**Kick-off memo: sewer inspection crawler**

Our dealers supply contractors who film town sewers before and after repair. They need a tethered camera crawler that two people can carry from the van and put down a manhole. We plan to build 120 a year.

**Pipes.** Bores run from 400 to 1,000 mm. Up to 600 mm, the lens must come within 30 mm of the pipe's centre line. The operator sets its height from the console, end to end in 15 s. The lens must look square at the wall anywhere round the pipe, and go on turning without unwinding. We want 1,500 lm ahead, and light wherever the lens looks.

**Getting in.** The crawler goes down on ropes through a 600 mm opening and is levelled in a 1 m chamber. With its plug it may be 700 mm long, and it may weigh 25 kg. Allow for a 2 g snatch on the ropes. Someone will lean on the camera with 150 N, and that must break nothing.

**Travel.** It must do 20 m/min, forwards and back, and pull 80 N of tether drag. Expect grit, and soft silt 50 mm deep that must not ground the hull. Sealing is IP68, for 10 m of water.

**Existing equipment.** It plugs into the reel and console that dealers already stock. These have 120 m of 7 mm tether, with 2.3 ohms in the supply loop, one data pair and one video pair. The crawler gets 48 V and may draw 250 W continuously. The console can raise its output to 60 V. When a stuck crawler is hauled out, the tether pulls with 1,470 N.

**Service.** Whatever wears against the pipe must be changeable at the roadside with one hand tool.

**Cost.** The factory cost, without reel and console, should stay under 6,000 euros. Processes and suppliers are open.

The designer's answer:

**What the pipe sets**

With 274 mm over the tyres, their edges meet the pipe's wall about 130 mm off centre. In a 400 mm bore the bottoms of the tyres then lie 156 mm below the centre line, and in a 600 mm bore 274 mm. The lens therefore has to start no higher than 186 mm above the tyres' bottoms and reach at least 244 mm. I give it 181 to 352 mm, because larger pipes gain from the extra height.

The crawler should weigh about 21 kg. I take 220 N on a single rope, and double that for the snatch.

**Staying off the silt**

Tracks would grip silt better, but they carry grit and rags round with them and can't be changed with one tool. I choose wheels: 190 x 50 mm foam-filled tyres at the four corners, each wheel held by one M6 screw. The hull's underside is then 95 - 32 = 63 mm above the floor.

Four wheels alone would leave 349 mm between axles with nothing to drive on if the ends sink. A smaller pair, 132 mm across, sits in the middle. It hangs 29 mm clear on a flat floor and starts to carry once the tyres sink further than that.

**One motor a side**

A motor for every wheel would triple the motors and their bridges, which the cost aim won't bear. I use two bought 48 V, 80 W gearmotors. Each is 117 mm long and the tub is 76 mm wide, so they lie lengthwise and turn the rear axles through 2:1 bevel gears. Each pinion has its own two bearings, so the gearbox carries only torque.

- Speed: 94 / 2 = 47 rpm, or 28 m/min.
- Torque: 6.3 x 2 = 12.6 N m a side, rated at 12.
- Need: with friction of 0.6 and all the weight on one side, the tyres slip at 0.6 x 206 N x 0.095 m = 11.7 N m. At that friction, only a jam can overload the drive.

A gear train to the other axles must fit a 43 mm channel. The wheels must turn the same way, so the number of idlers between axles is odd. Three would need gears of 43.6 mm, which is too big, so it takes five, or twenty in all. Two short roller chains a side replace them. A jam at 17 N m pulls 17 / 0.0173 = 983 N, and the chain may take 1,070 N.

Screw adjusters would need access to a sealed channel. Instead, a bow of 0.4 mm spring strip lies behind each chain run and takes up the slack. Flattening it from its free radius of 75 mm stresses it to 190,000 x 0.4 / 150 = 507 MPa, which hard 301 strip bears.

**Raising the lens and keeping it level**

A single arm would tip the camera as it rises and need another motor to correct it. A scissor lift has many more pivots in the grit. I use a parallelogram with 172 mm links, which folds down between two horns of the hull.

Camera, lamps and carrier should weigh 3.4 kg and the links 1.2 kg. Level, they ask (3.4 + 0.6) x 9.81 x 0.172 = 6.7 N m. The motor's 1.3 N m through a 28:1 worm gear, at about 0.4 efficiency, gives 14.6 N m; I rate the lift at 12. The worm's 4.8 degree lead should hold the mast without a brake.

A 150 N hand adds 26 N m when the links are level. The worm wheel therefore sits on a tolerance ring that slips at 22 N m, and the mast folds onto a stop pin instead of breaking teeth.

**Looking all round**

Pan and tilt would run into a stop on the way round a joint. Instead the fork rolls endlessly about the barrel, with its leads through a 12-way slip ring, and the head swings 110 degrees each way in the fork. Both axes use the same 16 mm gearmotor.

Roll is rated at 0.75 N m. Fork and head, about 1.5 kg, ask only 0.15 N m if they are 10 mm out of balance, so most is left for seal drag. Swing is rated at 0.55 N m, and a 0.4 kg head 20 mm out of balance asks 0.08. Each has a friction clutch against knocks. Two 1,000 lm lamps ride with the camera, and two rows of LEDs in the head follow the lens.

**Water, ropes and tether**

Static joints have O-rings, and the head's panes are bonded in. Each wheel axle has two lip seals back to back, with a V-ring outside against grit. Their lands are hardened 420 stainless. Hull and camera are filled with nitrogen at 0.5 bar, and pressure sensors show a leak.

The front rope takes the bumper, of 8 mm rod. A 2 g snatch in level lowering gives 200 N x 126 mm / 2 legs / 50 mm³ = 250 MPa, so the 304 must be bright drawn, with 400 MPa yield. The rear rope takes a 10 mm bail. The tether's pull goes through a steel bridle to an M10 eye bolt rated at 230 kg, and not through the plug.

At 250 W the supply loop drops 5.2 A x 2.3 ohms = 12 V, which the console's 60 V just covers. A suppressor on the drive board guards that rail against surges. A chopper and two resistors on the hood burn off what the motors feed back downhill.

**Made 120 a year**

Hull, hood, covers and lift case are milled from 6061. Castings would need patterns and then the same bores and sealing faces milled. Pockets therefore have cutter-sized corners, and bores in line are reached from one side where possible. Round camera parts are turned, links are laser cut, and bumper and bail are bent. Only the middle tyre needs a mould. Motors, chains, bevel gears, worm wheel and large tyres are bought.

**Leads, assembly and service**

The drive board gives its heat to the hood's roof through a pad, with the control board below it. Motor leads have a loop, so the hood can lie beside the hull while they are plugged in. The camera's outer lead is 250 mm long, and the folded lift needs 207 mm.

The drive motors go in first. Each side's endless chains are laid round three axles on the bench, and the axles slide in together. Springs and side cover follow, then the hood with the lift, the wheels, and last the camera and lamps. Chains are reached by taking off that side's wheels, wheel keys and V-rings, and then its cover. To change one, the hood must come off too, because the rear axle has to be freed from its bevel gear.

**Check against the brief**

- Lens height: met. It is 25 mm above centre at 400 mm bore, and can be centred from about 440 to 740 mm. At 1,000 mm it stays 134 mm low.
- Height change: met, 85 degrees at 7 degrees/s, or 12 s.
- View: endless roll and 110 degrees of swing point the lens anywhere round the pipe. Partly missed looking down: the bumper's rod, the front wheels and the hull's horns come into the picture as the lens rises, and hide part of the floor. Before release, either the raised lens must get a clear view of the floor within the 700 mm length, or the buyer must accept filming it with the lens lowered, where only the bumper's rod can still be in the way. The model doesn't have that clear view yet: its bumper, front wheels and horns still hide part of the floor from the raised lens.
- Light: the two modules are rated at 2,000 lm together; what reflectors, glass and the camera's own shadow leave of it ahead is to be tested. LEDs beside the lens light wherever it looks.
- Opening and chamber: met. Folded, the section is 274 x 247 mm, 369 mm across its corners. The longest diagonal is 734 mm, so it can turn level in 1 m.
- Length: met, 635 mm from bumper to plug.
- Mass: about 21 kg by estimate, to be weighed.
- Snatch: met by calculation in the bail, 161 MPa against about 200 for soft 304. The bumper's 250 MPa is met only with bright drawn rod, which bears 400. The parts list doesn't yet ask for that rod, and must.
- Hand on the camera: the slip torque is to be tested.
- Speed: met, 28 m/min at the motors' rated speed.
- Tether drag: the motors give 250 N, but 80 N needs friction of 80 / 206 = 0.39. To be tested on slimy pipe.
- Silt: hull clearance met, 63 mm; grip to be tested. The middle wheels turn no faster than the large ones, so their tread runs at 132 / 190 = 0.69 of the speed and drags while those grip. The chain ratio must be matched, or the drag worked out.
- IP68 at 10 m: to be tested.
- Power: about 245 W at rated load, before the converters' losses. That is too close to 250 W to call met, so it is to be tested. A jam draws more until the bridges trip.
- Reel and console: the tether's cores suit supply, data and video. That the console reads the crawler's signals isn't shown; its formats must be asked of the buyer.
- Haul-out: the ratings of eye and mesh grip cover 1,470 N; the bridle and the eye's thread in the hull are to be tested.
- Roadside change: met, one 4 mm key for all six wheels.
- Cost: not costed; quotes must be summed against the 6,000 euros. Two drive motors instead of six, bought gears and tyres, and milling without dies serve it.

Weak spots still open: the chain has only 8% in hand in a jam. The shock from the motor's inertia must be added, and a stronger chain or a slip clutch fitted if it takes more. The lift's pivot pins clear the horns by 0.8 mm a side, so packed grit can rub there; the gap must be widened or the pins shortened. The worm needs friction of about 0.08 to hold, so creep under vibration must be tested; if it creeps, the lift needs a brake.

design.py (build123d, millimetres) builds the pieces and their assembly, and ends with product, the parts list, where each made piece names the folder of its shop programs. Its other words: bodies: what moves as one, the first standing still; joins: how the copies of a body hold; joints: a tree, each at 0 in the pose drawn; loops: pins that close a linkage; couples: gears, screws, belts and cables; rolls: how it runs on the floor; cables: drawn only; order: each copy with the way it comes from, and how far; show: about six seconds of the product at work; along: threaded on before the wire is fixed; yearly: how many are made in a year; spec: the ratings, loads, sizes and flows of such a product; drives: what moves each axis; tools: tool points with their payload. Part 1 of 5:

FILE: design.py
"""Six-wheel sewer camera crawler with a parallelogram lift, a roll-and-swing camera and two lamps. It drives toward -y; +x is its left."""

import functools
import math

from build123d import *


# ---------------------------------------------------------------- shop standards
EDGE, FINE_EDGE = 0.5, 0.3  # lead-in chamfers
SLIP, TIGHT, SNUG = 0.05, 0.03, 0.02  # a spigot is so much under its bore, a pressed shank so much over; a hole so much under a bought ring or pin
RING_FIT = 0.011  # an m5 journal is so much over its bearing's bore
END_FLOAT = 0.1  # left along a shaft, so that no sum of tolerances clamps its two bearings against each other
DOWEL_SLOT = 1  # the second dowel of a pair stands in a slot that is so much longer than wide
PITCH = {2: 0.4, 2.5: 0.45, 3: 0.5, 4: 0.7, 5: 0.8, 6: 1, 8: 1.25, 10: 1.5, 12: 1.5, 16: 1.5}
CLEAR = {2: 2.4, 2.5: 2.9, 3: 3.4, 4: 4.5, 5: 5.5, 6: 6.6}
COUNTERBORE = {2: 4.2, 2.5: 5.3, 3: 6, 4: 7.5}
DRILL_POINT, JOBBER_POINT = 140, 118
CAP_HEAD = {2: (3.8, 1.5), 2.5: (4.5, 2), 3: (5.5, 2.5), 4: (7, 3)}  # ISO 4762: head, key
BUTTON_HEAD = {4: (7.6, 2.2, 2.5), 5: (9.5, 2.75, 3), 6: (10.5, 3.3, 4)}  # ISO 7380: head, height, key
SUNK_HEAD = 2.24  # ISO 10642: head over thread
GROOVE = {1: (1.4, 0.75), 1.5: (2, 1.2), 2: (2.6, 1.6)}  # O-ring cord: width and depth of its groove
KEYWAY = {4: (2.5, 1.8), 5: (3, 2.3)}  # DIN 6885 key: depth in shaft and hub
BEARING = {"708": (8, 22, 7), "7901": (12, 24, 6), "6703": (17, 23, 4), "6802": (15, 24, 5), "6805": (25, 37, 7), "6902": (15, 28, 7), "6903": (17, 30, 7)}
SEAL_W, SEAL_ROOM = 7, 7.3  # DIN 3760 lip seal, and the depth of its bore
MOUTH_STEP, MOUTH_PAST, MOUTH_LEAD = 1, 2.5, 1.4  # a bore is wider until past its cross holes, so that an O-ring clears them, and closes on the ring at 20 degrees
BOARD_T, BOARD_HOLE, STANDOFF_STUD = 1.6, 3.2, 6

# ---------------------------------------------------------------- wheels
TYRE_D, TYRE_W, TRACK = 190, 50, 224
AXLE_Z = TYRE_D / 2
TYRE_SHOULDER, TREAD_DEPTH, TREAD_GROOVE, TREAD_LUGS, TREAD_RIB = 7, 3.5, 3, 56, 16
RIM_D, RIM_FLANGE_D, RIM_FLANGE_T, BEAD_GRIP = 92, 102, 3, 1.5  # the tyre is squeezed so much on its seat and by each flange
RIM_DISH_D, RIM_DISH, RIM_JOINT = 80, 18, 16  # inner dish, and the joint with the disc from the tyre's middle
DISC_DISH_D, DISC_DISH, DISC_PCD, DISC_SCREWS, AXLE_PILOT = 70, 2, 50, 4, 2
MID_X, MID_TYRE_D, MID_CROWN, MID_NOSE_D, MID_RIBS = 81, 132, 11, 62, 36
MID_HUB_L, MID_HUB_D, MID_HUB_END_D, MID_HUB_LAND, MID_RECESS_D, MID_RECESS = 36, 92, 50, 8, 42, 16
MID_CAP_D, MID_CAP_T, MID_PCD, MID_SCREWS = 54, 6, 34, 3

# ---------------------------------------------------------------- chains, axles and drive motors
CHAIN_PITCH, CHAIN_LINKS, CHAIN_ROLLER, CHAIN_PIN = 6.35, 72, 3.3, 2.31  # ISO 606 04C, heavy (25H): it may pull 1070 N, and 17 N m ask 980
CHAIN_PLATE_H, CHAIN_PLATE_T, CHAIN_INNER, CHAIN_INNER_OVER, CHAIN_W = 6, 1, 3.1, 5.2, 9
SPROCKET_Z, SPROCKET_OD, SPROCKET_T, SPROCKET_HUB_D, SPROCKET_L, CHAIN_APART = 17, 37.5, 2.8, 26, 18, 10
SPROCKET_R = CHAIN_PITCH / 2 / math.sin(math.pi / SPROCKET_Z)
AXLE_PITCH = 174.5  # just under 27.5 pitches: an endless chain has 0.25 of slack
AXLES_Y = (-AXLE_PITCH, 0, AXLE_PITCH)
BOW_L, BOW_W, BOW_T, BOW_RISE, BOW_FREE_R = 150, 21.5, 0.4, 4, 75  # a chain's spring: its rise on a new chain, and its radius when free
BOW_LUG, BOW_GROOVE, BOW_GROOVE_R = (5, 2.5), (8, 42.6, 3), 3.2  # its lug rides in a groove across the channel's floor
AXLE_D, AXLE_LAND_D, AXLE_SEAT_D, AXLE_LEAD = 15, 16, 17, 1.4  # wheel seat, seal land and sprocket seat: lips and bearings pass the smaller ones freely
AXLE_COLLAR_D, AXLE_COLLAR, AXLE_SEAL_D, SHIM_D, SHIM_T, V_RING_BORE, V_RING_D, V_RING_W = 21, 2, 26, 24, 2, 15.5, 24, 4.5
SPROCKET_KEY, WHEEL_KEY, BEVEL_KEY = (5, 16), (5, 18), (4, 16)  # width, length
BEVEL_M, BEVEL_Z, BEVEL_PINION_Z, BEVEL_FACE, BEVEL_BACKLASH = 1.5, 32, 16, 9, 0.15
BEVEL_BORE, BEVEL_HUB_D, BEVEL_BACK, BEVEL_FRONT, BEVEL_SCREW_AT = 12, 24, 19, 1, 4  # lengths from the apex
BEVEL_PINION_HUB_D, BEVEL_PINION_SHOULDER, PINION_SPACER = 18, 26.5, (15.1, 21, 2)  # behind its shoulder the pinion runs in two bearings of its own
BEVEL_PINION_BACK = BEVEL_PINION_SHOULDER + 2 * BEARING["6902"][2] + PINION_SPACER[2]
MOTOR_X, MOTOR_PLATE_T, BRACKET_W, BRACKET_FOOT, BRACKET_R, BRACKET_LIP_D, BRACKET_LIP = 18.5, 4, 72, -24, 5.5, 26, 1
BRACKET_Y, BRACKET_T = AXLE_PITCH - BEVEL_PINION_BACK, BEVEL_PINION_BACK - BEVEL_PINION_SHOULDER + BRACKET_LIP
MOTOR_Y, MOTOR_PLATE_SCREWS = BRACKET_Y - MOTOR_PLATE_T, [(a * 30.5, b * 19) for a in (1, -1) for b in (1, -1)]
BRIDGE_W, BRIDGE_L, BRIDGE_T, BRIDGE_Z, MESH_SLIDE, LEDGE_R = 92, 32, 5, 24, 6, 3.5  # the top of the bracket lies on two ledges and leaves the mesh in view
BRIDGE_AT, BRIDGE_ROOT_R, BRACKET_PIN = BRACKET_T - BRIDGE_L / 2, 2.2, (4, 12)
BRACKET_SCREWS, BRACKET_PINS = [[(s * 42, BRIDGE_AT + y) for s in (1, -1) for y in row] for row in ((-11, 11), (0,))]
DRIVE_MOTOR = dict(d=36, gearbox=48, motor=57, encoder=12, boss=22, shaft=8, flat=7, out=22, pcd=28, screws=4, thread=3, deep=6)

# ---------------------------------------------------------------- chassis; its origin is the middle of the middle axle
CHASSIS_L, CHASSIS_W, CHASSIS_H = 448, 136, 64
NOSE_RAMP_L, NOSE_RAMP_H, NOSE_R = 28, 23, 5
GAP_W, GAP_END, HORN_CHAMFER, POCKET_R = 66, 1, 8, 10.5
RELIEF_W, RELIEF_L, RELIEF_DEPTH, RELIEF_R = 74, 22, 13, 4.5  # room for the lift shaft's end screws
TUB_W, TUB_FRONT, TUB_REAR, TUB_FLOOR, EYE_BOSS_R, EYE_BOSS = 76, 8, 206, -26, 12, 8.5
TUB_STEP, TUB_STEP_L = 6.5, 9  # the floor steps up over the rear ramp, and leaves a wall of 3
CHANNEL_W, BEARING_RELIEF_D, BEARING_RELIEF = 43, 22, 1
CHANNEL_X = CHASSIS_W / 2 - SHIM_T - SPROCKET_L - AXLE_COLLAR
COVER_T, COVER_CHAMFER, COVER_SEAT, COVER_BOSS_D, COVER_BOSS_H, COVER_SEAL_W = 10, 6, 4, 38, 23, 48.5
COVER_SCREW_OUT, COVER_SCREW_PITCH = 28, 70
COVER_SCREWS = [((k - 2.5) * COVER_SCREW_PITCH, s * COVER_SCREW_OUT) for s in (1, -1) for k in range(6)] + [(s * (AXLE_PITCH + COVER_SCREW_OUT), 0) for s in (1, -1)]
COVER_PIN, COVER_PIN_IN, COVER_PINS, COVER_JACKS = (5, 14), 9, [(213, 0), (-213, 0)], [(207, -12), (-207, -12)]  # dowels, and M4 threads that lift the cover off them
COVER_PIN_ROOM = COVER_PIN[1] - COVER_PIN_IN + EDGE
BUMPER_D, BUMPER_W, BUMPER_REACH, BUMPER_R = 8, 122, 126, 45
ROD_Z, ROD_IN, ROD_SCREW_IN = 17, 22, 11  # the legs of bumper and bail in their holes
ROD_PLAY = 1  # ISO 273 medium, for the scatter of bent legs; each leg's screw clamps it against the hole's wall
BAIL_D, BAIL_W, BAIL_REACH, BAIL_H, BAIL_SLOPE, BAIL_R = 10, 104, 20, 76, 35, 16  # the lowering bail at the rear
BUMPER_SCREW_L, BAIL_SCREW_L = 20, 30  # from the deck, and from underneath
EYE_Z, EYE_THREAD, EYE_THREAD_L, EYE_COLLAR, EYE_D, EYE_BORE = 10, 10, 17, (25, 8), 45, 25  # DIN 580 M10 tow eye
DECK_Z = AXLE_Z + CHASSIS_H / 2

# ---------------------------------------------------------------- hood; its origin is the middle of its front lower edge
HOOD_L, HOOD_H, HOOD_FLANGE_W, HOOD_FLANGE_T, HOOD_CHAMFER, HOOD_R = 216, 49, 122, 6, 3, 9
SHOULDER_W, SHOULDER_H, SHOULDER_L, HUMP_W, HUMP_L, BOX_W = 106, 18, 104, 64, 92, 92
HOOD_WALL, HOOD_FRONT_WALL, HOOD_REAR_WALL, HOOD_INNER_R, SHOULDER_ROOM = 6, 14, 8, 6.5, 8.5
HOOD_SEAL_W, HOOD_SEAL_IN, HOOD_SEAL_R = 99, 4.75, 8
HOOD_SCREWS = [(s * 57, y) for s in (1, -1) for y in range(10, HOOD_L, 49)]
LAMP_SOCKETS, CAMERA_SOCKET = [(20, 50), (-20, 50)], (41, 80)
REAR_Z, VALVE_X, REAR_CAMERA_X = 24, 28, -27  # fittings of the rear wall
GUARD_D, GUARD_WALL, GUARD_FLOOR, GUARD_L, GUARD_HOLE, GUARD_SEAL_D = 32, 2, 3, 14, 16.2, 17
BOARD_W, DRIVE_BOARD_L, CONTROL_BOARD_L, BOARD_Y, BOARD_GAP = 74, 92, 54, 156, 20  # the drive board's plugs stand before and behind the control board
LEDGE_Z, LEDGE_W, PAD_T, PAD_W, PAD_L, LEAD_ROOM_W = 40, 9, 1.5, 54, 60, 52  # the boards' four seats and the thermal pad
PIN_ROOM = (70, 18)  # over the pins of the drive board's front row of plugs
BOARD_HOLE_X, BOARD_HOLE_Y = 33, 23
BOARD_HOLES = [(a * BOARD_HOLE_X, b * BOARD_HOLE_Y) for a in (1, -1) for b in (1, -1)]
DRIVE_PLUGS = dict(supply=(19, -40), link=(-13, -41), lift=(0, 41), left_lamp=(9.5, 41), right_lamp=(-9.5, 41), left_motor=(19, 41), right_motor=(-19, 41), brake=(-29.5, 41))
CONTROL_PLUGS = dict(tether=(7, -22), link=(-13, -22), rear_camera=(-32, -9), lift=(0, 22), sensor=(-12, 22), camera=(16, 22), left_motor=(32, 9), right_motor=(-32, 9))
BRAKE_X, BRAKE_Y, BRAKE_APART = -36.5, 55, 33  # under the right shoulder the cut-out lies between the two brake resistors
RESISTOR, RESISTOR_HOLE, RESISTOR_HOLE_IN, RESISTOR_PITCH, RESISTOR_LEAD = (15.8, 21, 5), 3.6, 6, 10.9, (1.2, 4, 0.8)  # TO-247
CUT_OUT, CUT_OUT_TAB, CUT_OUT_AT, CUT_OUT_LEAD = (6.5, 14, 4), (7, 1), 6.5, (1.2, 2, 0.8)

# ---------------------------------------------------------------- lift; the case's origin is the middle of the lift shaft
LIFT_Y, LIFT_Z, PIVOT_STEP = -34, 124, 40  # the guide links' pivots lie one step ahead and one below
LINK_L, LINK_W, LINK_T, LINK_X, LINK_BOSS_D = 172, 20, 6, 24, 24
LIFT_ANGLE, LIFT_TOP = 62, 85
WEB_T, WEB_SCREW_IN, DRIVE_WEB, GUIDE_WEB = 10, 13, (58, 140), (30, 146)
PIN_D, PIN_BOSS_R, BUSH_D, BUSH_FLANGE_D, CLIP_GROOVE_D, CLIP_D, CLIP_T = 8, 11, 10, 14, 6, 12, 0.7
PIN_LAND, PIN_END, PIN_PLAY, BUSH_PLAY, CLIP_PLAY = 12, 1.2, 0.08, 0.15, 0.25  # a bush closes by 0.03 when it is pressed in
CASE_W, CASE_FRONT, CASE_NOSE_R, CASE_HEEL = 46, -33, 15, (-16, -28)
CASE_REAR, CASE_TOP = -LIFT_Y, DECK_Z + HOOD_H - LIFT_Z
CASE_FLANGE_T, CASE_FLANGE_LOW, CASE_SCREWS = 6, 13, [(s * 27.5, z) for s in (1, -1) for z in (17, 44)]
WORM_M, WORM_WHEEL_Z, WORM_HELIX, WORM_Z, WORM_BACKLASH = 1.5, 28, 4.8, 30, 0.15
WORM_WHEEL_D = WORM_M * WORM_WHEEL_Z / math.cos(math.radians(WORM_HELIX))
WORM_LEAD = math.pi * WORM_WHEEL_D / WORM_WHEEL_Z
WORM_D, WORM_ROOT_D, WORM_L, WORM_FRONT, WORM_REAR, WORM_STEP_D = 20.8, 14, 24, -16, 21.5, 11
WORM_NOSE_D = 7.99  # 8 g6: the nose slides into its 708 bearing, which lies in the case before the wheel goes in
WORM_SHIM = (17, 24, 0.5)  # chosen at assembly, so that the worm's two bearings have 0.05 of end play at most
WORM_ROOM_D, WORM_SEAT_PAST = 22.5, 0.4  # the tail bearing's seat goes on past its ring, so that only the shim sets the play
WORM_END, WORM_TAIL_D, WORM_BORE, WORM_BORE_L, WORM_SLOT = 31.5, 11.8, 6.5, 17.5, (2.5, 3)
DRIVE_PIN, DRIVE_PIN_WALL, DRIVE_PIN_SLIT, DRIVE_PIN_AT = (2, 12), 0.4, 0.3, 4  # ISO 8752, through the lift motor's shaft; its ends, 2.4 at most, slide in the worm's slot
WORM_WHEEL_OD, WORM_WHEEL_W, WORM_WHEEL_BORE, WORM_WHEEL_HUB_D, WORM_WHEEL_SEAT = 46.2, 10, 20, 28, (-4, 6.5)
SLIP_BAND_D, SLIP_BAND_W, SLIP_BAND_T, SLIP_BAND_PRESS, SLIP_BAND_WAVES = 18, 8, 0.3, 0.15, 20  # the tolerance ring that holds the wheel, and its groove
CIRCLIP_GROOVE_D, CIRCLIP_T, CIRCLIP_W, CIRCLIP_LUG, CIRCLIP_GAP = 19, 1.2, 2.6, 4, 3.6  # DIN 471 20 x 1.2
CAVITY_D, CAVITY_W, LIFT_LIP_D = 47, 19, 20
LIFT_SHAFT_D, LIFT_SEAT_D, LIFT_COLLAR_D, LIFT_COLLAR, SQUARE, SQUARE_PILOT, SQUARE_SHORT = 15, 17, 23, 1.3, 11, 11.2, 0.2
LIFT_CAP_D, LIFT_CAP_T, LIFT_CAP_PCD, LIFT_CAP_SEAT = 61, 4, 54, 1.4
LIFT_FLANGE_D, LIFT_FLANGE_T, LIFT_SEAL_D, LIFT_WINDOW_D, FLANGE_PIN, WIRE_HOLE_AT, WIRE_HOLE_D, WIRE_HOLE_L = 33, 6, 37, 28, (2.5, 14.3), (-7.5, -12.3), 3, 24
FLANGE_RELIEF_D, FLANGE_SEAT = 18, 3  # the flange clears the tail bearing's inner ring, and is so thick under its screws
LIFT_MOTOR = dict(d=26, gearbox=50, motor=42, encoder=10, boss=14, shaft=6, pin=DRIVE_PIN_AT, out=19, pcd=20, screws=4, thread=2.5, deep=6)
POT_D, POT_ROTOR_D, POT_T, POT_EAR_T, POT_SCREW_R = 28, 22, 4, 1.5, 18
STOP_D, STOP_R, STOP_IN, STOP_L = 6, 27, 8, 14
STOP_LEAD = math.degrees(math.asin((LINK_W + STOP_D) / 2 / STOP_R)) + 1
STOPS = [(-STOP_R * math.cos(math.radians(a)), STOP_R * math.sin(math.radians(a))) for a in (-STOP_LEAD, LIFT_TOP + STOP_LEAD)]

# ---------------------------------------------------------------- carrier; its origin is the middle of the guide links' upper pin
CAMERA_BACK, CAMERA_RISE = 17, 97  # the camera's origin
CARRIER_CHIN, CARRIER_BROW, CARRIER_STEP, CARRIER_DROP, CARRIER_TAIL_T, CARRIER_SCREW_X = 17, 10, 31, 5, 10, 7
CARRIER_GROOVE_Z, CARRIER_GROOVE_W, CARRIER_GROOVE_FLOOR = 20, 5, -5.5  # across its front, above the knuckle
CARRIER_WINDOW_AT, CARRIER_WINDOW_D = (17, 30), 20
CAMERA_PIN, CAMERA_PIN_IN = (5, 16), 8  # a dowel under the collar takes side loads off the two screws

# ---------------------------------------------------------------- camera; z looks ahead from the collar's front face, y is up
CAMERA_D, COLLAR_L, BARREL_D, BARREL_L, REAR_CAP_T = 80, 11, 76, 75, 14
BARREL_BORE, SPIGOT_L, SPIGOT_SCREW_IN, SPIGOT_SEAL_IN, BARREL_SCREWS, SINK, GLAND_THREAD = 68, 13, 4.5, 9.5, 4, 0.2, 9
CAMERA_REAR = -COLLAR_L - BARREL_L - REAR_CAP_T
ROLL_SEAL, COLLAR_LIP_D, ROLL_SPACER_D, ROLL_SPACER_L = (30, 40), 32, 28, 10
ROLL_LEAD_D, ROLL_LEAD = 27.2, 3  # DIN 3760: a 25 degree cone from under the lip's free bore leads the seal onto its land
COLLAR_REAR = -COLLAR_L - SPIGOT_L - ROLL_SPACER_L
CAP_ROOM_D, CAP_ROOM, MOTOR_TAIL_ROOM, CAMERA_VALVE_X = 46, 10, 22, -18
SPINDLE_FLANGE_D, SPINDLE_RECESS_D, SPINDLE_RECESS, SPINDLE_BORE, SPINDLE_BORE_L, ROLL_SCREW_PCD = 50, 30, 10, 13.5, 13, 20
SPINDLE_WEB, VENT_D, VENT_R = 6, 2, 5  # the gas passes from barrel to fork and head
FINE_M, FINE_BACKLASH, PINION_Z, ROLL_GEAR_Z, IDLER_Z, SWING_GEAR_Z = 0.5, 0.05, 20, 64, 40, 52
FINE_FACE, PINION_HUB_D, PINION_L, IDLER_PIN = 4, 8.5, 8, (3, 10)
WAVE_D, WAVE_BORE, WAVE_T, WAVE_H, WAVE_PRESS, WAVES = 29.6, 24.7, 0.4, 1.5, 0.3, 3  # nested wave washers of the roll clutch: 2.6 high when free, 1.5 when fitted
CLUTCH_D, CLUTCH_BORE, CLUTCH_T, CLUTCH_PILOT = 30, 13, 1.2, 0.5
ROLL_LINING, SWING_LINING = (25.1, 30, 1), (10.1, 19, 0.5)  # the clutches' friction washers
ROLL_MOTOR_Y = FINE_M * (PINION_Z + ROLL_GEAR_Z) / 2
CAMERA_MOTOR = dict(d=16, gearbox=28, motor=17, encoder=2, boss=6, shaft=3, flat=2.5, out=12, pcd=12, screws=2, thread=2, deep=4)
CUP_D, CUP_L, CUP_BORE, CUP_PINION_W, CUP_SCREW_R, MOTOR_WALL, MOTOR_SEAT, MOTOR_POCKET_D = 62, 13, 34.5, 18, 25, 4, 1.8, 18
CUP_REAR = COLLAR_REAR - CUP_L
CUP_SPIGOT_D, CUP_LIP = 58, 2.5  # the cup's lip centres it on the collar
SLIP_RING_D, SLIP_RING_L, SLIP_FLANGE_D, SLIP_FLANGE_T, SLIP_SCREW_R, SLIP_ROTOR_D, SLIP_ROTOR_L = 12.4, 24, 24, 1.5, 9.5, 6, 7
CAMERA_BOARD_D, CAMERA_BOARD_GAP, CAMERA_BOARD_NOTCH, CAMERA_BOARD_EYE = 62, 10, 19, 6
CAMERA_PLUGS = dict(lead=(0, -22), motor=(19, 13), slip_ring=(-16, 0))
FORK_BOARD_D, FORK_BOARD_PCD, FORK_BOARD_EYE, FORK_BOARD_EYE_AT = 44, 37, 4.5, (-10, 7)
FORK_PLUGS = dict(slip_ring=(0, 15), motor=(6.7, -14), head=(-6.1, -14))
FORK_REAR, FORK_TIP, FORK_NOSE_R, FORK_W, SLOT_W, SLOT_FLOOR, SWING_Z = 1, 113, 30, 56, 38, 46, 84  # the slot's floor stops the bezel at 114 degrees
FORK_SCREW_Z, FORK_SCREW_ANGLES, FORK_SEAL_Z, FORK_ROOM_D, FORK_ROOM_END = 6, (60, 120, 240, 300), 11.5, 46, 37
FACET_START, FACET_ANGLE = 52, 7.5
CHEEK_SCREWS, CHEEK_SEAT = [(s * 21.5, z) for s in (1, -1) for z in (24, 42, 88)], 2
GEAR_ROOM_W, GEAR_ROOM_DEPTH, GEAR_ROOM_REAR, CHEEK_SEAL_W, HUB_ROOM_D, HUB_ROOM_DEPTH = 29, 4.5, 30, 34, 13, 9
IDLERS_Z = [SWING_Z - FINE_M * (SWING_GEAR_Z + k * IDLER_Z) / 2 for k in (3, 1)]
SWING_MOTOR_Z = IDLERS_Z[0] - FINE_M * (IDLER_Z + PINION_Z) / 2
TRUNNION_D, TRUNNION_SPIGOT_D, TRUNNION_BORE, TRUNNION_COLLAR_D, SWING_GEAR_W = 15, 11, 7, 19, 3
TRUNNION_LEAD_D, TRUNNION_LEAD = 13.1, 2  # DIN 3760: the 25 degree cone that leads the seal onto its land
SWING_SEAL_D, SWING_SEAL_W, SWING_SEAL_ROOM, FORK_LIP_D = 21, 4, 4.2, 15.5  # the fork's lip holds the seal and keeps the grit from it
SPRING_D, SPRING_BORE, SPRING_T, SPRING_FITTED, SPRING_PRESS = 20, 10.2, 0.5, 0.75, 0.15  # each of the swing clutch's two DIN 2093 C disc springs, 1.15 high when free
STUB_D, SWING_WEB, SPRING_ROOM_D, CLUTCH_CAP_D, CLUTCH_CAP_T, STUB_ROOM_D, STUB_ROOM_DEPTH = 10, 1.2, 21, 13, 1.2, 14.5, 5.4
LINER_BORE, LINER_L, LINER_FLANGE_D, LINER_FLANGE_T, LINER_SUNK, SPIGOT_SEAL_AT = 5, 10, 11, 1, 2, -2.9
SWING_RANGE, FORK_LEAD_AT, FORK_LEAD_D = 110, (10.5, 33), 5

# ---------------------------------------------------------------- head; its origin is the middle of the swing axis
HEAD_W, HEAD_R, HEAD_FACE, BEZEL_H, BEZEL_T = 36, 37, 22, 59, 5
HEAD_ROOM, LIGHT_ROOM, HEAD_SEAL = (25, 30, 48), (27, 42, 4.5), (30.5, 45)
LENS_PANE, LIGHT_PANE, PANE_T, PANE_R, PANE_GLUE = (22, 20), (26, 11), 2, 2.5, 0.1
LENS_WINDOW_D, LIGHT_WINDOW, LIGHT_WINDOW_Y = 15, (23, 8), 17
BEZEL_SCREWS, BEZEL_SEAT = [(a * 12, b * 26.5) for a in (1, -1) for b in (1, -1)], 2.8
ZOOM, ZOOM_LENS_D, ZOOM_LENS_L, ZOOM_SOCKET, ZOOM_SOCKET_X = (21, 26, 35), 14, 4, (3.5, 9, 2.5), 2.5
LIGHT_SEAL = (14, 19, 3.2)  # soft rubber round the lens: 2.9 high when fitted
LIGHT_BOARD, LIGHT_SCREWS, ZOOM_SCREWS = (26, 41), [(10, 17.8), (-10, -17.8)], [(8, 9), (-8, -9)]
LIGHT_PADS = [(11.4, 3), (11.4, -3)]
HEAD_PAD, HEAD_PAD_X, HEAD_PAD_Y, HEAD_PAD_ROOM = (18, 5, 1), -2, 17.5, 0.8  # the thermal pad under each row of LEDs, and the depth of its recess

# ---------------------------------------------------------------- lamps; z looks ahead from a lamp's rear face
LAMP_X, LAMP_Y, LAMP_L, LAMP_D, LAMP_BODY_D, LAMP_TAIL_D, LAMP_TAIL_L, LAMP_CONE_L = 60, 39, 72, 54, 50, 36, 30, 10
LAMP_SHOULDER, LAMP_MOUTH_D = 58, 41
LAMP_THREAD, LAMP_THREAD_PITCH, LAMP_RELIEF, LAMP_FACE, LAMP_SEAL_D, LAMP_BORE, LAMP_FLOOR, LAMP_WIRE_D = 48, 1, 2, 66, 39, 36, 46, 5
LAMP_GLASS, LED_D, LED_SCREW_R, LAMP_SCREW_R, REFLECTOR_FOOT_D = (46.5, 3), 33, 13.5, 13, 17
YOKE_T, YOKE_EYE_D, YOKE_CROWN, YOKE_FOOT, YOKE_SCREWS = 5, 17, 48, (22, 14), [(13, 22), (-13, 22)]


# ================================================================ features that many pieces share
def half_section(*corners):
    """Half the section of a round piece about Z, from corners (diameter, z); a third number is that corner's chamfer."""
    spots, points = [Vector(c[0] / 2, c[1]) for c in corners], []
    for k, (corner, spot) in enumerate(zip(corners, spots)):
        beside = (spots[k - 1], spots[(k + 1) % len(spots)])
        points += [spot + (q - spot).normalized() * corner[2] for q in beside] if len(corner) > 2 else [spot]
    with BuildSketch(Plane.XZ) as section:
        Polygon(*points, align=None)
    return section.sketch


def rounded_outline(*corners):
    """A flat outline from corners (x, y); a third number is that corner's radius."""
    with BuildSketch() as outline:
        Polygon(*[c[:2] for c in corners], align=None)
        for x, y, radius in (c for c in corners if len(c) > 2):
            fillet(outline.vertices().sort_by_distance((x, y))[0], radius)
    return outline.sketch


def both_sides(*corners):
    """The corners of an outline that is symmetric about Y, from those of its +X half."""
    return [*corners, *[(-c[0], *c[1:]) for c in reversed(corners)]]


def point_of(d, angle=DRILL_POINT):
    return d / 2 / math.tan(math.radians(angle / 2))


@functools.cache
def bore(*steps, lead=0.0, pointed=False, angle=DRILL_POINT):
    """The room of a stepped hole that runs down from z = 0: steps (diameter, depth), with a lead-in and a drill's point if asked; a third number is that step's own lead-in."""
    corners, top = [(0, 0)], 0
    for d, depth, *own in steps:
        edge = own[0] if own else lead * (top == 0)
        corners += [(d + 2 * edge, -top), (d, -top - edge), (d, -depth)]
        top = depth
    with BuildPart() as room:
        revolve(half_section(*dict.fromkeys(corners), (0, -top - pointed * point_of(steps[-1][0], angle))), Axis.Z)
    return room.part


def tap_drill(d):
    return round(d - PITCH[d], 2)


def drilled_depth(d, depth):
    return depth + math.ceil(4 * PITCH[d]) / 2


def tapped(d, depth):
    return bore((d, depth), (tap_drill(d), drilled_depth(d, depth)), pointed=True)


def reamed(d, depth):
    return bore((d, depth), (round(d, 1) - 0.2, depth + 0.6), pointed=True)


def dowel_slot(d, pair):
    """The first dowel of a pair along X places a piece; the second, in this slot, only keeps it from turning."""
    with BuildSketch() as slot:
        with Locations(pair[1]):
            SlotCenterToCenter(DOWEL_SLOT, d)
    return slot.sketch


def seat_for(bearing):
    """Diameter and depth of the bore that holds that bearing; the thin rings of the 67 and 68 series take a light press, and the others slide into H7 seats."""
    return BEARING[bearing][1] - SNUG / 2 * bearing.startswith(("67", "68")), BEARING[bearing][2]


def counterbored(d, thickness, seat):
    return bore((COUNTERBORE[d], thickness - seat), (CLEAR[d], thickness))


def countersunk(d, thickness, sink=0.0):
    return bore((CLEAR[d], thickness), lead=(SUNK_HEAD * d - CLEAR[d]) / 2 + sink)


def facing(at, way, x_way=None):
    """A place whose z points along way."""
    return Plane(origin=at, z_dir=way, x_dir=x_way).location


def radial(r, z, angles):
    """Places on a cylinder about Z, each looking outward."""
    return [facing((*polar(r, a), z), (*polar(1, a), 0), (0, 0, 1)) for a in angles]


def circle_of(d, count, start=0.0):
    return [polar(d / 2, start + k * 360 / count) for k in range(count)]


def seal_groove(line, cord):
    """The outline of an O-ring's groove along the rim of the sketch line."""
    with BuildSketch() as groove:
        offset(line, GROOVE[cord][0] / 2)
        offset(line, -GROOVE[cord][0] / 2, mode=Mode.SUBTRACT)
    return groove.sketch


def neck_groove(d, bore_d, z, cord, depth=None):
    """Corners of an O-ring's groove at z, in a spigot of diameter d that runs toward +z."""
    width, depth = GROOVE[cord][0], depth or GROOVE[cord][1]
    return [(d, z - width / 2), (bore_d - 2 * depth, z - width / 2), (bore_d - 2 * depth, z + width / 2), (d, z + width / 2)]


def mouth(d, end, screws):
    """Corners of a bore's mouth, from its end past the level of its cross holes."""
    way = math.copysign(1, screws - end)
    return [(d + MOUTH_STEP, end, EDGE), (d + MOUTH_STEP, screws + way * MOUTH_PAST), (d, screws + way * (MOUTH_PAST + MOUTH_LEAD))]


def mouth_land(d, end, screws):
    """Corners of the step on a spigot that fills such a mouth, from the spigot's shoulder on."""
    step = screws + math.copysign(MOUTH_PAST - 0.2, screws - end)
    return [(d + MOUTH_STEP, end), (d + MOUTH_STEP, step, 0.2), (d, step)]


def key_floor(d, z, key):
    """Where a key lies in a shaft about Z: on the +Y side, its length along the shaft."""
    return Plane(origin=(0, d / 2 - KEYWAY[key[0]][0], z), x_dir=(0, 0, 1), z_dir=(0, 1, 0))


def keyed_bore(d, key):
    with BuildSketch() as hole:
        Circle(d / 2)
        Rectangle(key[0], d / 2 + KEYWAY[key[0]][1], align=(Align.CENTER, Align.MIN))
    return hole.sketch


def half_tooth(module, teeth, backlash, r):
    """Half the angle that a 20 degree involute tooth spans at radius r."""
    involute = lambda a: math.tan(a) - a
    base = module * teeth / 2 * math.cos(math.radians(20))
    return math.degrees((math.pi * module / 2 - backlash) / (module * teeth) + involute(math.radians(20)) - involute(math.acos(min(base / r, 1))))


def gear_outline(module, teeth, backlash, turn=0.0):
    """Involute teeth, the first on +X."""
    pitch = module * teeth / 2
    root, tip = pitch - 1.25 * module, pitch + module
    flank = [max(root, pitch * math.cos(math.radians(20))), pitch, tip]
    spot = lambda k, side, r: polar(r, turn + k * 360 / teeth + side * half_tooth(module, teeth, backlash, r))
    with BuildLine() as tooth:
        ThreePointArc(*[spot(0, -1, r) for r in flank])
        Line(spot(0, -1, tip), spot(0, 1, tip))
        ThreePointArc(*[spot(0, 1, r) for r in flank[::-1]])
        Polyline(*dict.fromkeys([spot(0, 1, flank[0]), spot(0, 1, root), spot(1, -1, root), spot(1, -1, flank[0])]))
    with BuildSketch() as outline:
        make_face([edge.rotate(Axis.Z, k * 360 / teeth) for k in range(teeth) for edge in tooth.edges()])
    return outline.sketch


def motor_screws(motor):
    return circle_of(motor["pcd"], motor["screws"], 45 * (motor["screws"] == 4))


LOW, HIGH = (Align.CENTER, Align.CENTER, Align.MIN), (Align.CENTER, Align.CENTER, Align.MAX)


# ================================================================ chassis
def side_outline():
    """Chassis and side covers seen from the side, with a ramp under each end."""
    end, half = CHASSIS_L / 2, CHASSIS_H / 2
    return rounded_outline(*both_sides((end - NOSE_RAMP_L, -half, 3 * NOSE_R), (end, NOSE_RAMP_H - half, NOSE_R), (end, half, NOSE_R)))


def cover_seal_line():
    with BuildSketch() as line:
        SlotCenterToCenter(2 * AXLE_PITCH, COVER_SEAL_W)
    return line.sketch


def hood_seal_line():
    with BuildSketch() as line:
        with Locations((0, HOOD_L / 2)):
            RectangleRounded(HOOD_SEAL_W, HOOD_L - 2 * HOOD_SEAL_IN, HOOD_SEAL_R)
    return line.sketch


def side(s, x=0.0):
    """A plane on the left (1) or right (-1) of the chassis: z outward, y up."""
    return Plane(origin=(s * x, 0, 0), x_dir=(0, s, 0), z_dir=(s, 0, 0))


def gap_outline(wider=0.0):
    return rounded_outline(*both_sides((GAP_W / 2 + wider, -CHASSIS_L), (GAP_W / 2 + wider, GAP_END + wider, POCKET_R + wider)))


def tub_outline():
    """Its rear wall is thicker at the tow eye."""
    with BuildSketch() as outline:
        with Locations((0, (TUB_FRONT + TUB_REAR) / 2)):
            Rectangle(TUB_W, TUB_REAR - TUB_FRONT)
        with Locations((0, TUB_REAR - EYE_BOSS + EYE_BOSS_R)):
            Circle(EYE_BOSS_R, mode=Mode.SUBTRACT)
        fillet(outline.vertices(), POCKET_R)
    return outline.sketch


def ledges_outline():
    with BuildSketch() as outline:
        with Locations((0, BRACKET_Y + BRIDGE_AT)):
            RectangleRounded(BRIDGE_W, BRIDGE_L + 2 * LEDGE_R + 1, LEDGE_R)
    return outline.sketch


BOWS_Y = (-AXLE_PITCH / 2, AXLE_PITCH / 2)
ROD_SCREW_Y, BAIL_SCREW_Z = CHASSIS_L / 2 - ROD_SCREW_IN, ROD_Z + BAIL_D / 2 - EDGE - BAIL_SCREW_L
BUMPER_SCREWS = [Pos(s * BUMPER_W / 2, -ROD_SCREW_Y, CHASSIS_H / 2) for s in (1, -1)]
BAIL_SCREWS = [facing((s * BAIL_W / 2, ROD_SCREW_Y, -CHASSIS_H / 2), (0, 0, -1)) for s in (1, -1)]
BAIL_SINK, BAIL_HOLE_L = CHASSIS_H / 2 + BAIL_SCREW_Z, CHASSIS_H / 2 + ROD_Z


def bow_groove(y):
    with BuildSketch() as groove:
        with Locations((y, 0)):
            RectangleRounded(*BOW_GROOVE[:2], BOW_GROOVE_R)
    return groove.sketch


def make_chassis():
    top, (_, seat_d, seat) = CHASSIS_H / 2, BEARING["6902"]
    with BuildPart() as chassis:
        extrude(Plane.YZ * side_outline(), CHASSIS_W / 2, both=True)
        extrude(gap_outline(), top, both=True, mode=Mode.SUBTRACT)
        loft([Plane.XY.offset(-top) * gap_outline(HORN_CHAMFER), Plane.XY.offset(HORN_CHAMFER - top) * gap_outline()], mode=Mode.SUBTRACT)
        with BuildSketch(Plane.XY.offset(top)):
            with Locations((0, LIFT_Y)):
                RectangleRounded(RELIEF_W, RELIEF_L, RELIEF_R)
        extrude(amount=-RELIEF_DEPTH, mode=Mode.SUBTRACT)
        extrude(Plane.XY.offset(TUB_FLOOR + TUB_STEP) * tub_outline(), CHASSIS_H, dir=(0, 0, 1), mode=Mode.SUBTRACT)  # for the drive motors
        with BuildSketch(Plane.XY.offset(TUB_FLOOR)):
            with Locations((0, (TUB_FRONT + TUB_REAR - TUB_STEP_L) / 2)):
                RectangleRounded(TUB_W, TUB_REAR - TUB_STEP_L - TUB_FRONT, POCKET_R)
        extrude(amount=TUB_STEP, mode=Mode.SUBTRACT)
        extrude(Plane.XY.offset(BRIDGE_Z) * ledges_outline(), top, dir=(0, 0, 1), mode=Mode.SUBTRACT)
        for places, hole in ((BRACKET_SCREWS, tapped(4, 8.5)), (BRACKET_PINS, reamed(BRACKET_PIN[0] - SNUG, BRACKET_PIN[1] - BRIDGE_T))):
            with Locations(*[(x, BRACKET_Y + y, BRIDGE_Z) for x, y in places]):
                add(hole, mode=Mode.SUBTRACT)
        extrude(Plane.XY.offset(top) * seal_groove(hood_seal_line(), 2), GROOVE[2][1], dir=(0, 0, -1), mode=Mode.SUBTRACT)
        with Locations(*[(x, y, top) for x, y in HOOD_SCREWS]):
            add(tapped(4, 7.5), mode=Mode.SUBTRACT)
        for s in (1, -1):
            face, floor = side(s, CHASSIS_W / 2), side(s, CHANNEL_X)
            with BuildSketch(floor):  # chain channel
                SlotCenterToCenter(2 * AXLE_PITCH, CHANNEL_W)
            extrude(amount=CHASSIS_W / 2, mode=Mode.SUBTRACT)
            extrude(face * seal_groove(cover_seal_line(), 2), GROOVE[2][1], dir=(-s, 0, 0), mode=Mode.SUBTRACT)
            for y in BOWS_Y:  # for the lugs of the chains' springs
                extrude(floor * bow_groove(y), BOW_GROOVE[2], dir=(-s, 0, 0), mode=Mode.SUBTRACT)
            for places, hole in ((COVER_SCREWS, tapped(3, 7)), (COVER_PINS, reamed(COVER_PIN[0] - SNUG, COVER_PIN_IN))):
                with Locations(*[face.location * Pos(x, y) for x, y in places]):
                    add(hole, mode=Mode.SUBTRACT)
            for y in AXLES_Y:  # the bearings slide into H7 seats; the drive axle's bore opens into the tub
                with Locations(floor.location * Pos(s * y, 0)):
                    add(bore((seat_d, seat), (BEARING_RELIEF_D, seat + BEARING_RELIEF * (2 if y > 0 else 1)), lead=EDGE), mode=Mode.SUBTRACT)
            for way, width, rod in ((-1, BUMPER_W, BUMPER_D), (1, BAIL_W, BAIL_D)):  # the bumper is drawn up in its holes, and the bail down
                with Locations(facing((s * width / 2, way * CHASSIS_L / 2, ROD_Z + way * ROD_PLAY / 2), (0, way, 0))):
                    add(bore((rod + ROD_PLAY, ROD_IN), pointed=True), mode=Mode.SUBTRACT)
        with Locations(*BUMPER_SCREWS):
            add(countersunk(4, EDGE + BUMPER_SCREW_L, SINK), mode=Mode.SUBTRACT)
            add(bore((CLEAR[4], BUMPER_SCREW_L + 1), pointed=True, angle=JOBBER_POINT), mode=Mode.SUBTRACT)
        with Locations(*BAIL_SCREWS):  # outside the sealed rooms, so that the bail comes off with the hull shut
            add(bore((COUNTERBORE[4], BAIL_SINK), (CLEAR[4], BAIL_HOLE_L)), mode=Mode.SUBTRACT)
        with Locations(facing((0, CHASSIS_L / 2, EYE_Z), (0, 1, 0))):
            add(tapped(EYE_THREAD, EYE_THREAD_L + 2.5), mode=Mode.SUBTRACT)
    return chassis.part


def make_side_cover():
    top, (_, seat_d, seat) = CHASSIS_H / 2, BEARING["6903"]
    with BuildPart() as cover:
        extrude(side_outline(), COVER_T, dir=(0, 0, 1))
        with BuildSketch(Plane.YZ):
            Polygon((top, COVER_T - COVER_CHAMFER), (top, COVER_T), (top - COVER_CHAMFER, COVER_T), align=None)
        extrude(amount=CHASSIS_L, both=True, mode=Mode.SUBTRACT)
        with Locations(*[(y, 0) for y in AXLES_Y]):
            Cylinder(COVER_BOSS_D / 2, COVER_BOSS_H, align=LOW)
        with Locations(*[facing((y, 0, 0), (0, 0, -1)) for y in AXLES_Y]):  # the bearing slides into an H7 seat and stays on its axle; two lip seals lie beyond it
            add(bore((seat_d, seat + END_FLOAT), (AXLE_SEAL_D, seat + SEAL_W + SEAL_ROOM, EDGE), (AXLE_LAND_D + 1, COVER_BOSS_H), lead=EDGE), mode=Mode.SUBTRACT)
        for places, hole in ((COVER_PINS[:1], reamed(COVER_PIN[0], COVER_PIN_ROOM)), (COVER_JACKS, bore((4, COVER_T)))):
            with Locations(*[facing((x, y, 0), (0, 0, -1)) for x, y in places]):
                add(hole, mode=Mode.SUBTRACT)
        extrude(dowel_slot(COVER_PIN[0], COVER_PINS), COVER_PIN_ROOM, dir=(0, 0, 1), mode=Mode.SUBTRACT)
        with Locations(*[(x, y, COVER_T) for x, y in COVER_SCREWS]):
            add(counterbored(3, COVER_T, COVER_SEAT), mode=Mode.SUBTRACT)
    return cover.part


def hood_outline(front_w, front_l, inset=0.0, ledges=False):
    """The hood in plan: a front part, and a 45 degree step to the electronics box. With inset, the room inside; with ledges, less the boards' four seats."""
    front, box, slant = front_w / 2 - inset, BOX_W / 2 - inset, inset * math.tan(math.radians(22.5)) * (1 if front_w < BOX_W else -1)
    r, half = HOOD_INNER_R if inset else HOOD_R, LEDGE_W / 2
    nose, seat = (front, HOOD_FRONT_WALL, r) if inset else (front, 0), [(box, -half, r), (BOARD_HOLE_X - half, -half, 4), (BOARD_HOLE_X - half, half, 4), (box, half, r)]
    seats = [(x, BOARD_Y + s * BOARD_HOLE_Y + y, radius) for s in (-1, 1) for x, y, radius in seat] * ledges
    return rounded_outline(*both_sides(nose, (front, front_l + slant, r), (box, front_l + slant + abs(front - box), r), *seats, (box, HOOD_L - HOOD_REAR_WALL * bool(inset), r)))


LIFT_MOTOR_Z = LIFT_Z + WORM_Z - DECK_Z
HOOD_FRONT = facing((0, 0, LIFT_Z - DECK_Z), (0, -1, 0), (1, 0, 0))
HOOD_REAR = facing((0, HOOD_L, REAR_Z), (0, 1, 0), (-1, 0, 0))
BRAKE_SEATS = [facing((BRAKE_X, BRAKE_Y + k * BRAKE_APART, SHOULDER_ROOM), (0, 0, -1), (k or -1, 0, 0)) for k in (-1, 1, 0)]  # the resistors, their leads toward each other, and the cut-out


def lead_rooms():
    """Before and behind the thermal pad."""
    with BuildSketch() as rooms:
        for y0, y1 in ((HOOD_FRONT_WALL, BOARD_Y - PAD_L / 2), (BOARD_Y + PAD_L / 2, HOOD_L - HOOD_REAR_WALL)):
            with Locations((0, (y0 + y1) / 2)):
                RectangleRounded(LEAD_ROOM_W, y1 - y0, HOOD_INNER_R)
        with Locations((0, BOARD_Y - PAD_L / 2 - PIN_ROOM[1] / 2)):
            RectangleRounded(*PIN_ROOM, HOOD_INNER_R)
    return rooms.sketch


def make_hood():
    with BuildPart() as hood:
        extrude(hood_outline(HUMP_W, HUMP_L), HOOD_H, dir=(0, 0, 1))
        chamfer(hood.edges().group_by(Axis.Z)[-1].sort_by(Axis.Y)[1:], HOOD_CHAMFER)
        extrude(hood_outline(SHOULDER_W, SHOULDER_L), SHOULDER_H, dir=(0, 0, 1))
        with BuildSketch():
            with Locations((0, HOOD_L / 2)):
                RectangleRounded(HOOD_FLANGE_W, HOOD_L, HOOD_FLANGE_T)
        extrude(amount=HOOD_FLANGE_T)
        extrude(hood_outline(SHOULDER_W, SHOULDER_L, HOOD_WALL), SHOULDER_ROOM, dir=(0, 0, 1), mode=Mode.SUBTRACT)
        extrude(hood_outline(HUMP_W, HUMP_L, HOOD_WALL), LEDGE_Z, dir=(0, 0, 1), mode=Mode.SUBTRACT)
        # the drive board touches the hood only at four seats, where it has no copper, and gives its heat to the roof through the pad
        extrude(hood_outline(HUMP_W, HUMP_L, HOOD_WALL, ledges=True), LEDGE_Z + PAD_T, dir=(0, 0, 1), mode=Mode.SUBTRACT)
        extrude(Plane.XY.offset(LEDGE_Z) * lead_rooms(), HOOD_H - HOOD_WALL - LEDGE_Z, dir=(0, 0, 1), mode=Mode.SUBTRACT)
        with Locations(*BRAKE_SEATS):  # the brake resistors give their heat to the hull
            add(tapped(3, 6), mode=Mode.SUBTRACT)
        with Locations(*[facing((x, BOARD_Y + y, LEDGE_Z), (0, 0, -1)) for x, y in BOARD_HOLES]):
            add(tapped(3, 5.5), mode=Mode.SUBTRACT)
        with Locations(*[(x, y, HOOD_FLANGE_T) for x, y in HOOD_SCREWS]):
            add(bore((CLEAR[4], HOOD_FLANGE_T)), mode=Mode.SUBTRACT)
        with Locations(*[(x, y, HOOD_H) for x, y in LAMP_SOCKETS], (*CAMERA_SOCKET, SHOULDER_H)):  # M12 x 1.5 sockets
            add(bore((12, SHOULDER_H - SHOULDER_ROOM)), mode=Mode.SUBTRACT)
        with Locations(HOOD_FRONT * Pos(0, WORM_Z)):  # the lift motor and the angle sensor's lead come in here
            add(bore((LIFT_WINDOW_D, HOOD_FRONT_WALL + 1)), mode=Mode.SUBTRACT)
            with Locations(WIRE_HOLE_AT):
                add(bore((WIRE_HOLE_D + 2, HOOD_FRONT_WALL + 1)), mode=Mode.SUBTRACT)
        with Locations(*[HOOD_FRONT * Pos(x, z) for x, z in CASE_SCREWS]):
            add(tapped(4, 7.5), mode=Mode.SUBTRACT)
        for x, thread in ((0, 16), (-VALVE_X, 8), (-REAR_CAMERA_X, 12)):
            with Locations(HOOD_REAR * Pos(x, 0)):
                add(bore((thread, HOOD_REAR_WALL + 1)), mode=Mode.SUBTRACT)
    return hood.part


def make_socket_guard():
    """A cup that shields the tether socket and leaves the plug's nut free for the fingers."""
    inner, seal_d, seal = GUARD_D - 2 * GUARD_WALL, GUARD_SEAL_D + 3.2, GROOVE[1.5][1]
    with BuildPart() as guard:
        revolve(half_section((GUARD_HOLE, seal), (seal_d, seal), (seal_d, 0), (GUARD_D, 0, EDGE), (GUARD_D, GUARD_L, EDGE), (inner, GUARD_L, EDGE),
                             (inner, GUARD_FLOOR), (GUARD_HOLE, GUARD_FLOOR)), Axis.Z)
    return guard.part

def rod_loop(d, width, corners, radius):
    """A loop of rod whose legs run along +y into the chassis; a screw goes through each leg, so that it can't pull out."""
    half = width / 2
    with BuildPart() as loop:
        with BuildLine() as path:
            FilletPolyline((half, ROD_IN, 0), *corners, (-half, ROD_IN, 0), radius=radius)
        with BuildSketch(Plane(origin=(half, ROD_IN, 0), z_dir=(0, -1, 0))):
            Circle(d / 2)
        sweep(path=path.wire())
        chamfer(loop.edges().group_by(Axis.Y)[-1], EDGE)
        with Locations((half, ROD_SCREW_IN, 0), (-half, ROD_SCREW_IN, 0)):
            Cylinder(2, d + 1, mode=Mode.SUBTRACT)
    return loop.part


def make_bumper():
    return rod_loop(BUMPER_D, BUMPER_W, [(s * BUMPER_W / 2, -BUMPER_REACH, 0) for s in (1, -1)], BUMPER_R)


BAIL_SHOULDER = BAIL_H - BAIL_W / 2 * math.tan(math.radians(BAIL_SLOPE))


def make_bail():
    """Its peak holds the rear rope's hook on the middle and 65 above the folded crawler's centre of mass, so that it is lowered wheels down. A 2 g snatch asks 150 MPa of it."""
    half = BAIL_W / 2
    return rod_loop(BAIL_D, BAIL_W, [(x, -BAIL_REACH, z) for x, z in ((half, 0), (half, BAIL_SHOULDER), (0, BAIL_H), (-half, BAIL_SHOULDER), (-half, 0))], BAIL_R)


MOTORS_AT = [(MOTOR_X, 0), (-MOTOR_X, 0)]


def make_motor_bracket():
    """Carries each bevel pinion in two bearings, in an H7 seat, and hangs on two dowels and four screws that are reached from above. z points to the rear.."""
    half, end, (seat_d, _) = BRACKET_W / 2, BRIDGE_W / 2 - EDGE, seat_for("6902")
    with BuildPart() as bracket:
        extrude(rounded_outline(*both_sides((half, BRACKET_FOOT, BRACKET_R), (half, BRIDGE_Z, BRIDGE_ROOT_R), (end, BRIDGE_Z), (end, BRIDGE_Z + BRIDGE_T))), BRACKET_T, dir=(0, 0, 1))
        with Locations((0, BRIDGE_Z, BRIDGE_AT)):
            Box(2 * end, BRIDGE_T, BRIDGE_L, align=(Align.CENTER, Align.MIN, Align.CENTER))
        for places, hole in ((MOTORS_AT, bore((seat_d, BRACKET_T - BRACKET_LIP), (BRACKET_LIP_D, BRACKET_T), lead=EDGE)), (MOTOR_PLATE_SCREWS, tapped(4, 9.5))):
            with Locations(*[facing((x, y, 0), (0, 0, -1)) for x, y in places]):
                add(hole, mode=Mode.SUBTRACT)
        for places, d in ((BRACKET_SCREWS, CLEAR[4]), (BRACKET_PINS[:1], BRACKET_PIN[0])):
            with Locations(*[facing((x, BRIDGE_Z + BRIDGE_T, z), (0, 1, 0)) for x, z in places]):
                add(bore((d, BRIDGE_T)), mode=Mode.SUBTRACT)
        extrude(Plane.XZ.offset(-BRIDGE_Z) * dowel_slot(BRACKET_PIN[0], BRACKET_PINS), BRIDGE_T, dir=(0, 1, 0), mode=Mode.SUBTRACT)
    return bracket.part


def make_motor_plate():
    """Holds the pinions' bearings in the bracket and carries both motors on z = 0."""
    with BuildPart() as plate:
        with BuildSketch():
            RectangleRounded(BRACKET_W, 2 * BRIDGE_Z - 1, BRACKET_R)
        extrude(amount=MOTOR_PLATE_T)
        with Locations(*[(x, y, MOTOR_PLATE_T) for x, y in MOTORS_AT]):
            add(bore((DRIVE_MOTOR["boss"] + 0.1, MOTOR_PLATE_T)), mode=Mode.SUBTRACT)
            with Locations(*motor_screws(DRIVE_MOTOR)):
                add(countersunk(3, MOTOR_PLATE_T, SINK), mode=Mode.SUBTRACT)
        with Locations(*[(x, y, MOTOR_PLATE_T) for x, y in MOTOR_PLATE_SCREWS]):
            add(bore((CLEAR[4], MOTOR_PLATE_T)), mode=Mode.SUBTRACT)
    return plate.part


BOW_R = (BOW_L ** 2 / 4 + BOW_RISE ** 2) / 2 / BOW_RISE
BOW_ANGLE = 2 * math.degrees(math.asin(BOW_L / 2 / BOW_R))


def bow_outline(length):
    """The spring in plan, with its lug on -y."""
    with BuildSketch() as outline:
        RectangleRounded(length, BOW_W, 2)
        with Locations((0, -BOW_W / 2)):
            RectangleRounded(BOW_LUG[0], 2 * BOW_LUG[1], 1)
        fillet(outline.vertices().filter_by(lambda v: abs(v.X) < BOW_LUG[0] and abs(v.Y + BOW_W / 2) < 0.01), EDGE)
    return outline.sketch


def make_chain_spring():
    """A bow of hard strip between the channel's wall, on z = 0, and each run of a chain. The pulling run presses its bow flat with 30 N, whichever way the crawler drives;
    the other bow rises as far as 27 and takes up 2% of wear, so that nothing is ever set.."""
    with BuildPart() as bow:
        with BuildSketch(Plane.XZ):
            with Locations((0, BOW_RISE - BOW_R)):
                Circle(BOW_R + BOW_T)
                Circle(BOW_R, mode=Mode.SUBTRACT)
        extrude(amount=BOW_W, both=True)
        extrude(bow_outline(BOW_L), 2 * BOW_RISE, both=True, mode=Mode.INTERSECT)
    return bow.part


# ================================================================ axles and wheels; an axle's z runs outward from the chain channel's floor
WHEEL_X = TRACK / 2
AXLE_END = WHEEL_X + RIM_JOINT + AXLE_PILOT - CHANNEL_X
MID_AXLE_END = MID_X + MID_HUB_L + AXLE_PILOT - CHANNEL_X
BEVEL_SHOULDER, BEVEL_END = MOTOR_X + BEVEL_BACK - CHANNEL_X, MOTOR_X + BEVEL_FRONT - CHANNEL_X
SPROCKET_AT = AXLE_COLLAR + SPROCKET_L / 2
SHIM_AT, COVER_AT = AXLE_COLLAR + SPROCKET_L, CHASSIS_W / 2 - CHANNEL_X
AXLE_LAND = (COVER_AT + BEARING["6903"][2], COVER_AT + COVER_BOSS_H + V_RING_W)  # hardened and ground for the seals
AXLE_THREAD = 14


def axle_keys(end, driven=False):
    """Shaft diameter, place and size of each key of an axle."""
    keys = [(AXLE_SEAT_D, SPROCKET_AT, SPROCKET_KEY), (AXLE_D, end - AXLE_PILOT - 1.5 - WHEEL_KEY[1] / 2, WHEEL_KEY)]
    return keys + [(BEVEL_BORE, (BEVEL_SHOULDER + BEVEL_END) / 2, BEVEL_KEY)] * driven


def axle(end, driven=False):
    inner = [(0, BEVEL_END), (BEVEL_BORE, BEVEL_END, EDGE), (BEVEL_BORE, BEVEL_SHOULDER), (AXLE_D, BEVEL_SHOULDER, FINE_EDGE)] if driven else [(0, -BEARING["6902"][2]), (AXLE_D, -BEARING["6902"][2], EDGE)]
    with BuildPart() as shaft:
        revolve(half_section(*inner, (AXLE_D, 0), (AXLE_COLLAR_D, 0, FINE_EDGE), (AXLE_COLLAR_D, AXLE_COLLAR, FINE_EDGE), (AXLE_SEAT_D, AXLE_COLLAR),
                             (AXLE_SEAT_D, AXLE_LAND[0]), (AXLE_LAND_D, AXLE_LAND[0] + EDGE), (AXLE_LAND_D, AXLE_LAND[1]), (AXLE_D, AXLE_LAND[1] + AXLE_LEAD), (AXLE_D, end, 2 * EDGE), (0, end)), Axis.Z)
        for d, z, key in axle_keys(end, driven):
            with BuildSketch(key_floor(d, z, key)):
                SlotOverall(key[1], key[0])
            extrude(amount=key[0], mode=Mode.SUBTRACT)
        with Locations((0, 0, end)):
            add(tapped(6, AXLE_THREAD), mode=Mode.SUBTRACT)
    return shaft.part


def make_front_axle():
    return axle(AXLE_END)


def make_middle_axle():
    return axle(MID_AXLE_END)


def make_drive_axle():
    return axle(AXLE_END, driven=True)


def sprocket_gap():
    """An ISO 606 tooth gap on +X: a roller's seat between two straight flanks."""
    seat, spread = CHAIN_ROLLER / 2 + 0.05, 28
    foot = Vector(SPROCKET_R, 0) + Vector(*polar(seat, 90 + spread))
    head = foot + Vector(*polar(CHAIN_ROLLER, spread))
    with BuildSketch() as gap:
        with BuildLine():
            ThreePointArc(foot, (SPROCKET_R - seat, 0), (foot.X, -foot.Y))
            Polyline((foot.X, -foot.Y), (head.X, -head.Y), head, foot)
        make_face()
    return gap.sketch


def sprocket_outline():
    """The first gap is on +Y."""
    with BuildSketch() as outline:
        Circle(SPROCKET_OD / 2)
        with PolarLocations(0, SPROCKET_Z, 90):
            add(sprocket_gap(), mode=Mode.SUBTRACT)
    return outline.sketch


def sprocket(*rows):
    half = SPROCKET_L / 2
    with BuildPart() as wheel:
        revolve(half_section((AXLE_SEAT_D, -half, FINE_EDGE), (SPROCKET_HUB_D, -half, FINE_EDGE), (SPROCKET_HUB_D, half, FINE_EDGE), (AXLE_SEAT_D, half, FINE_EDGE)), Axis.Z)
        for row in rows:
            extrude(Plane.XY.offset(row * CHAIN_APART / 2) * sprocket_outline(), SPROCKET_T / 2, both=True)
        extrude(keyed_bore(AXLE_SEAT_D, SPROCKET_KEY), half, both=True, mode=Mode.SUBTRACT)
    return wheel.part


def make_sprocket():
    return sprocket(1)


def make_twin_sprocket():
    return sprocket(1, -1)


def make_rim():
    """z runs outward from the tyre's middle."""
    back, bead = -TYRE_W / 2, RIM_FLANGE_T - TYRE_W / 2
    with BuildPart() as rim:
        revolve(half_section((RIM_DISH_D, back, EDGE), (RIM_FLANGE_D, back, 2 * EDGE), (RIM_FLANGE_D, bead, EDGE), (RIM_D, bead), (RIM_D, RIM_JOINT, EDGE),
                             (AXLE_D, RIM_JOINT, FINE_EDGE), (AXLE_D, back + RIM_DISH, EDGE), (RIM_DISH_D, back + RIM_DISH)), Axis.Z)
        extrude(keyed_bore(AXLE_D, WHEEL_KEY), TYRE_W, both=True, mode=Mode.SUBTRACT)
        with Locations(*[(x, y, RIM_JOINT) for x, y in circle_of(DISC_PCD, DISC_SCREWS, 45)]):
            add(tapped(4, 10.5), mode=Mode.SUBTRACT)
    return rim.part


DISC_FLOOR = TYRE_W / 2 - DISC_DISH


def make_rim_disc():
    """Clamps the tyre, and bears on the axle's end."""
    face, bead, pilot = TYRE_W / 2, TYRE_W / 2 - RIM_FLANGE_T, RIM_JOINT + AXLE_PILOT
    with BuildPart() as disc:
        revolve(half_section((AXLE_D, RIM_JOINT, FINE_EDGE), (RIM_D, RIM_JOINT, EDGE), (RIM_D, bead), (RIM_FLANGE_D, bead, EDGE), (RIM_FLANGE_D, face, 3 * EDGE),
                             (DISC_DISH_D + 2 * DISC_DISH, face), (DISC_DISH_D, DISC_FLOOR), (CLEAR[6], DISC_FLOOR), (CLEAR[6], pilot), (AXLE_D, pilot)), Axis.Z)
        with Locations(*[(x, y, DISC_FLOOR) for x, y in circle_of(DISC_PCD, DISC_SCREWS, 45)]):
            add(countersunk(4, DISC_FLOOR - RIM_JOINT), mode=Mode.SUBTRACT)
    return disc.part
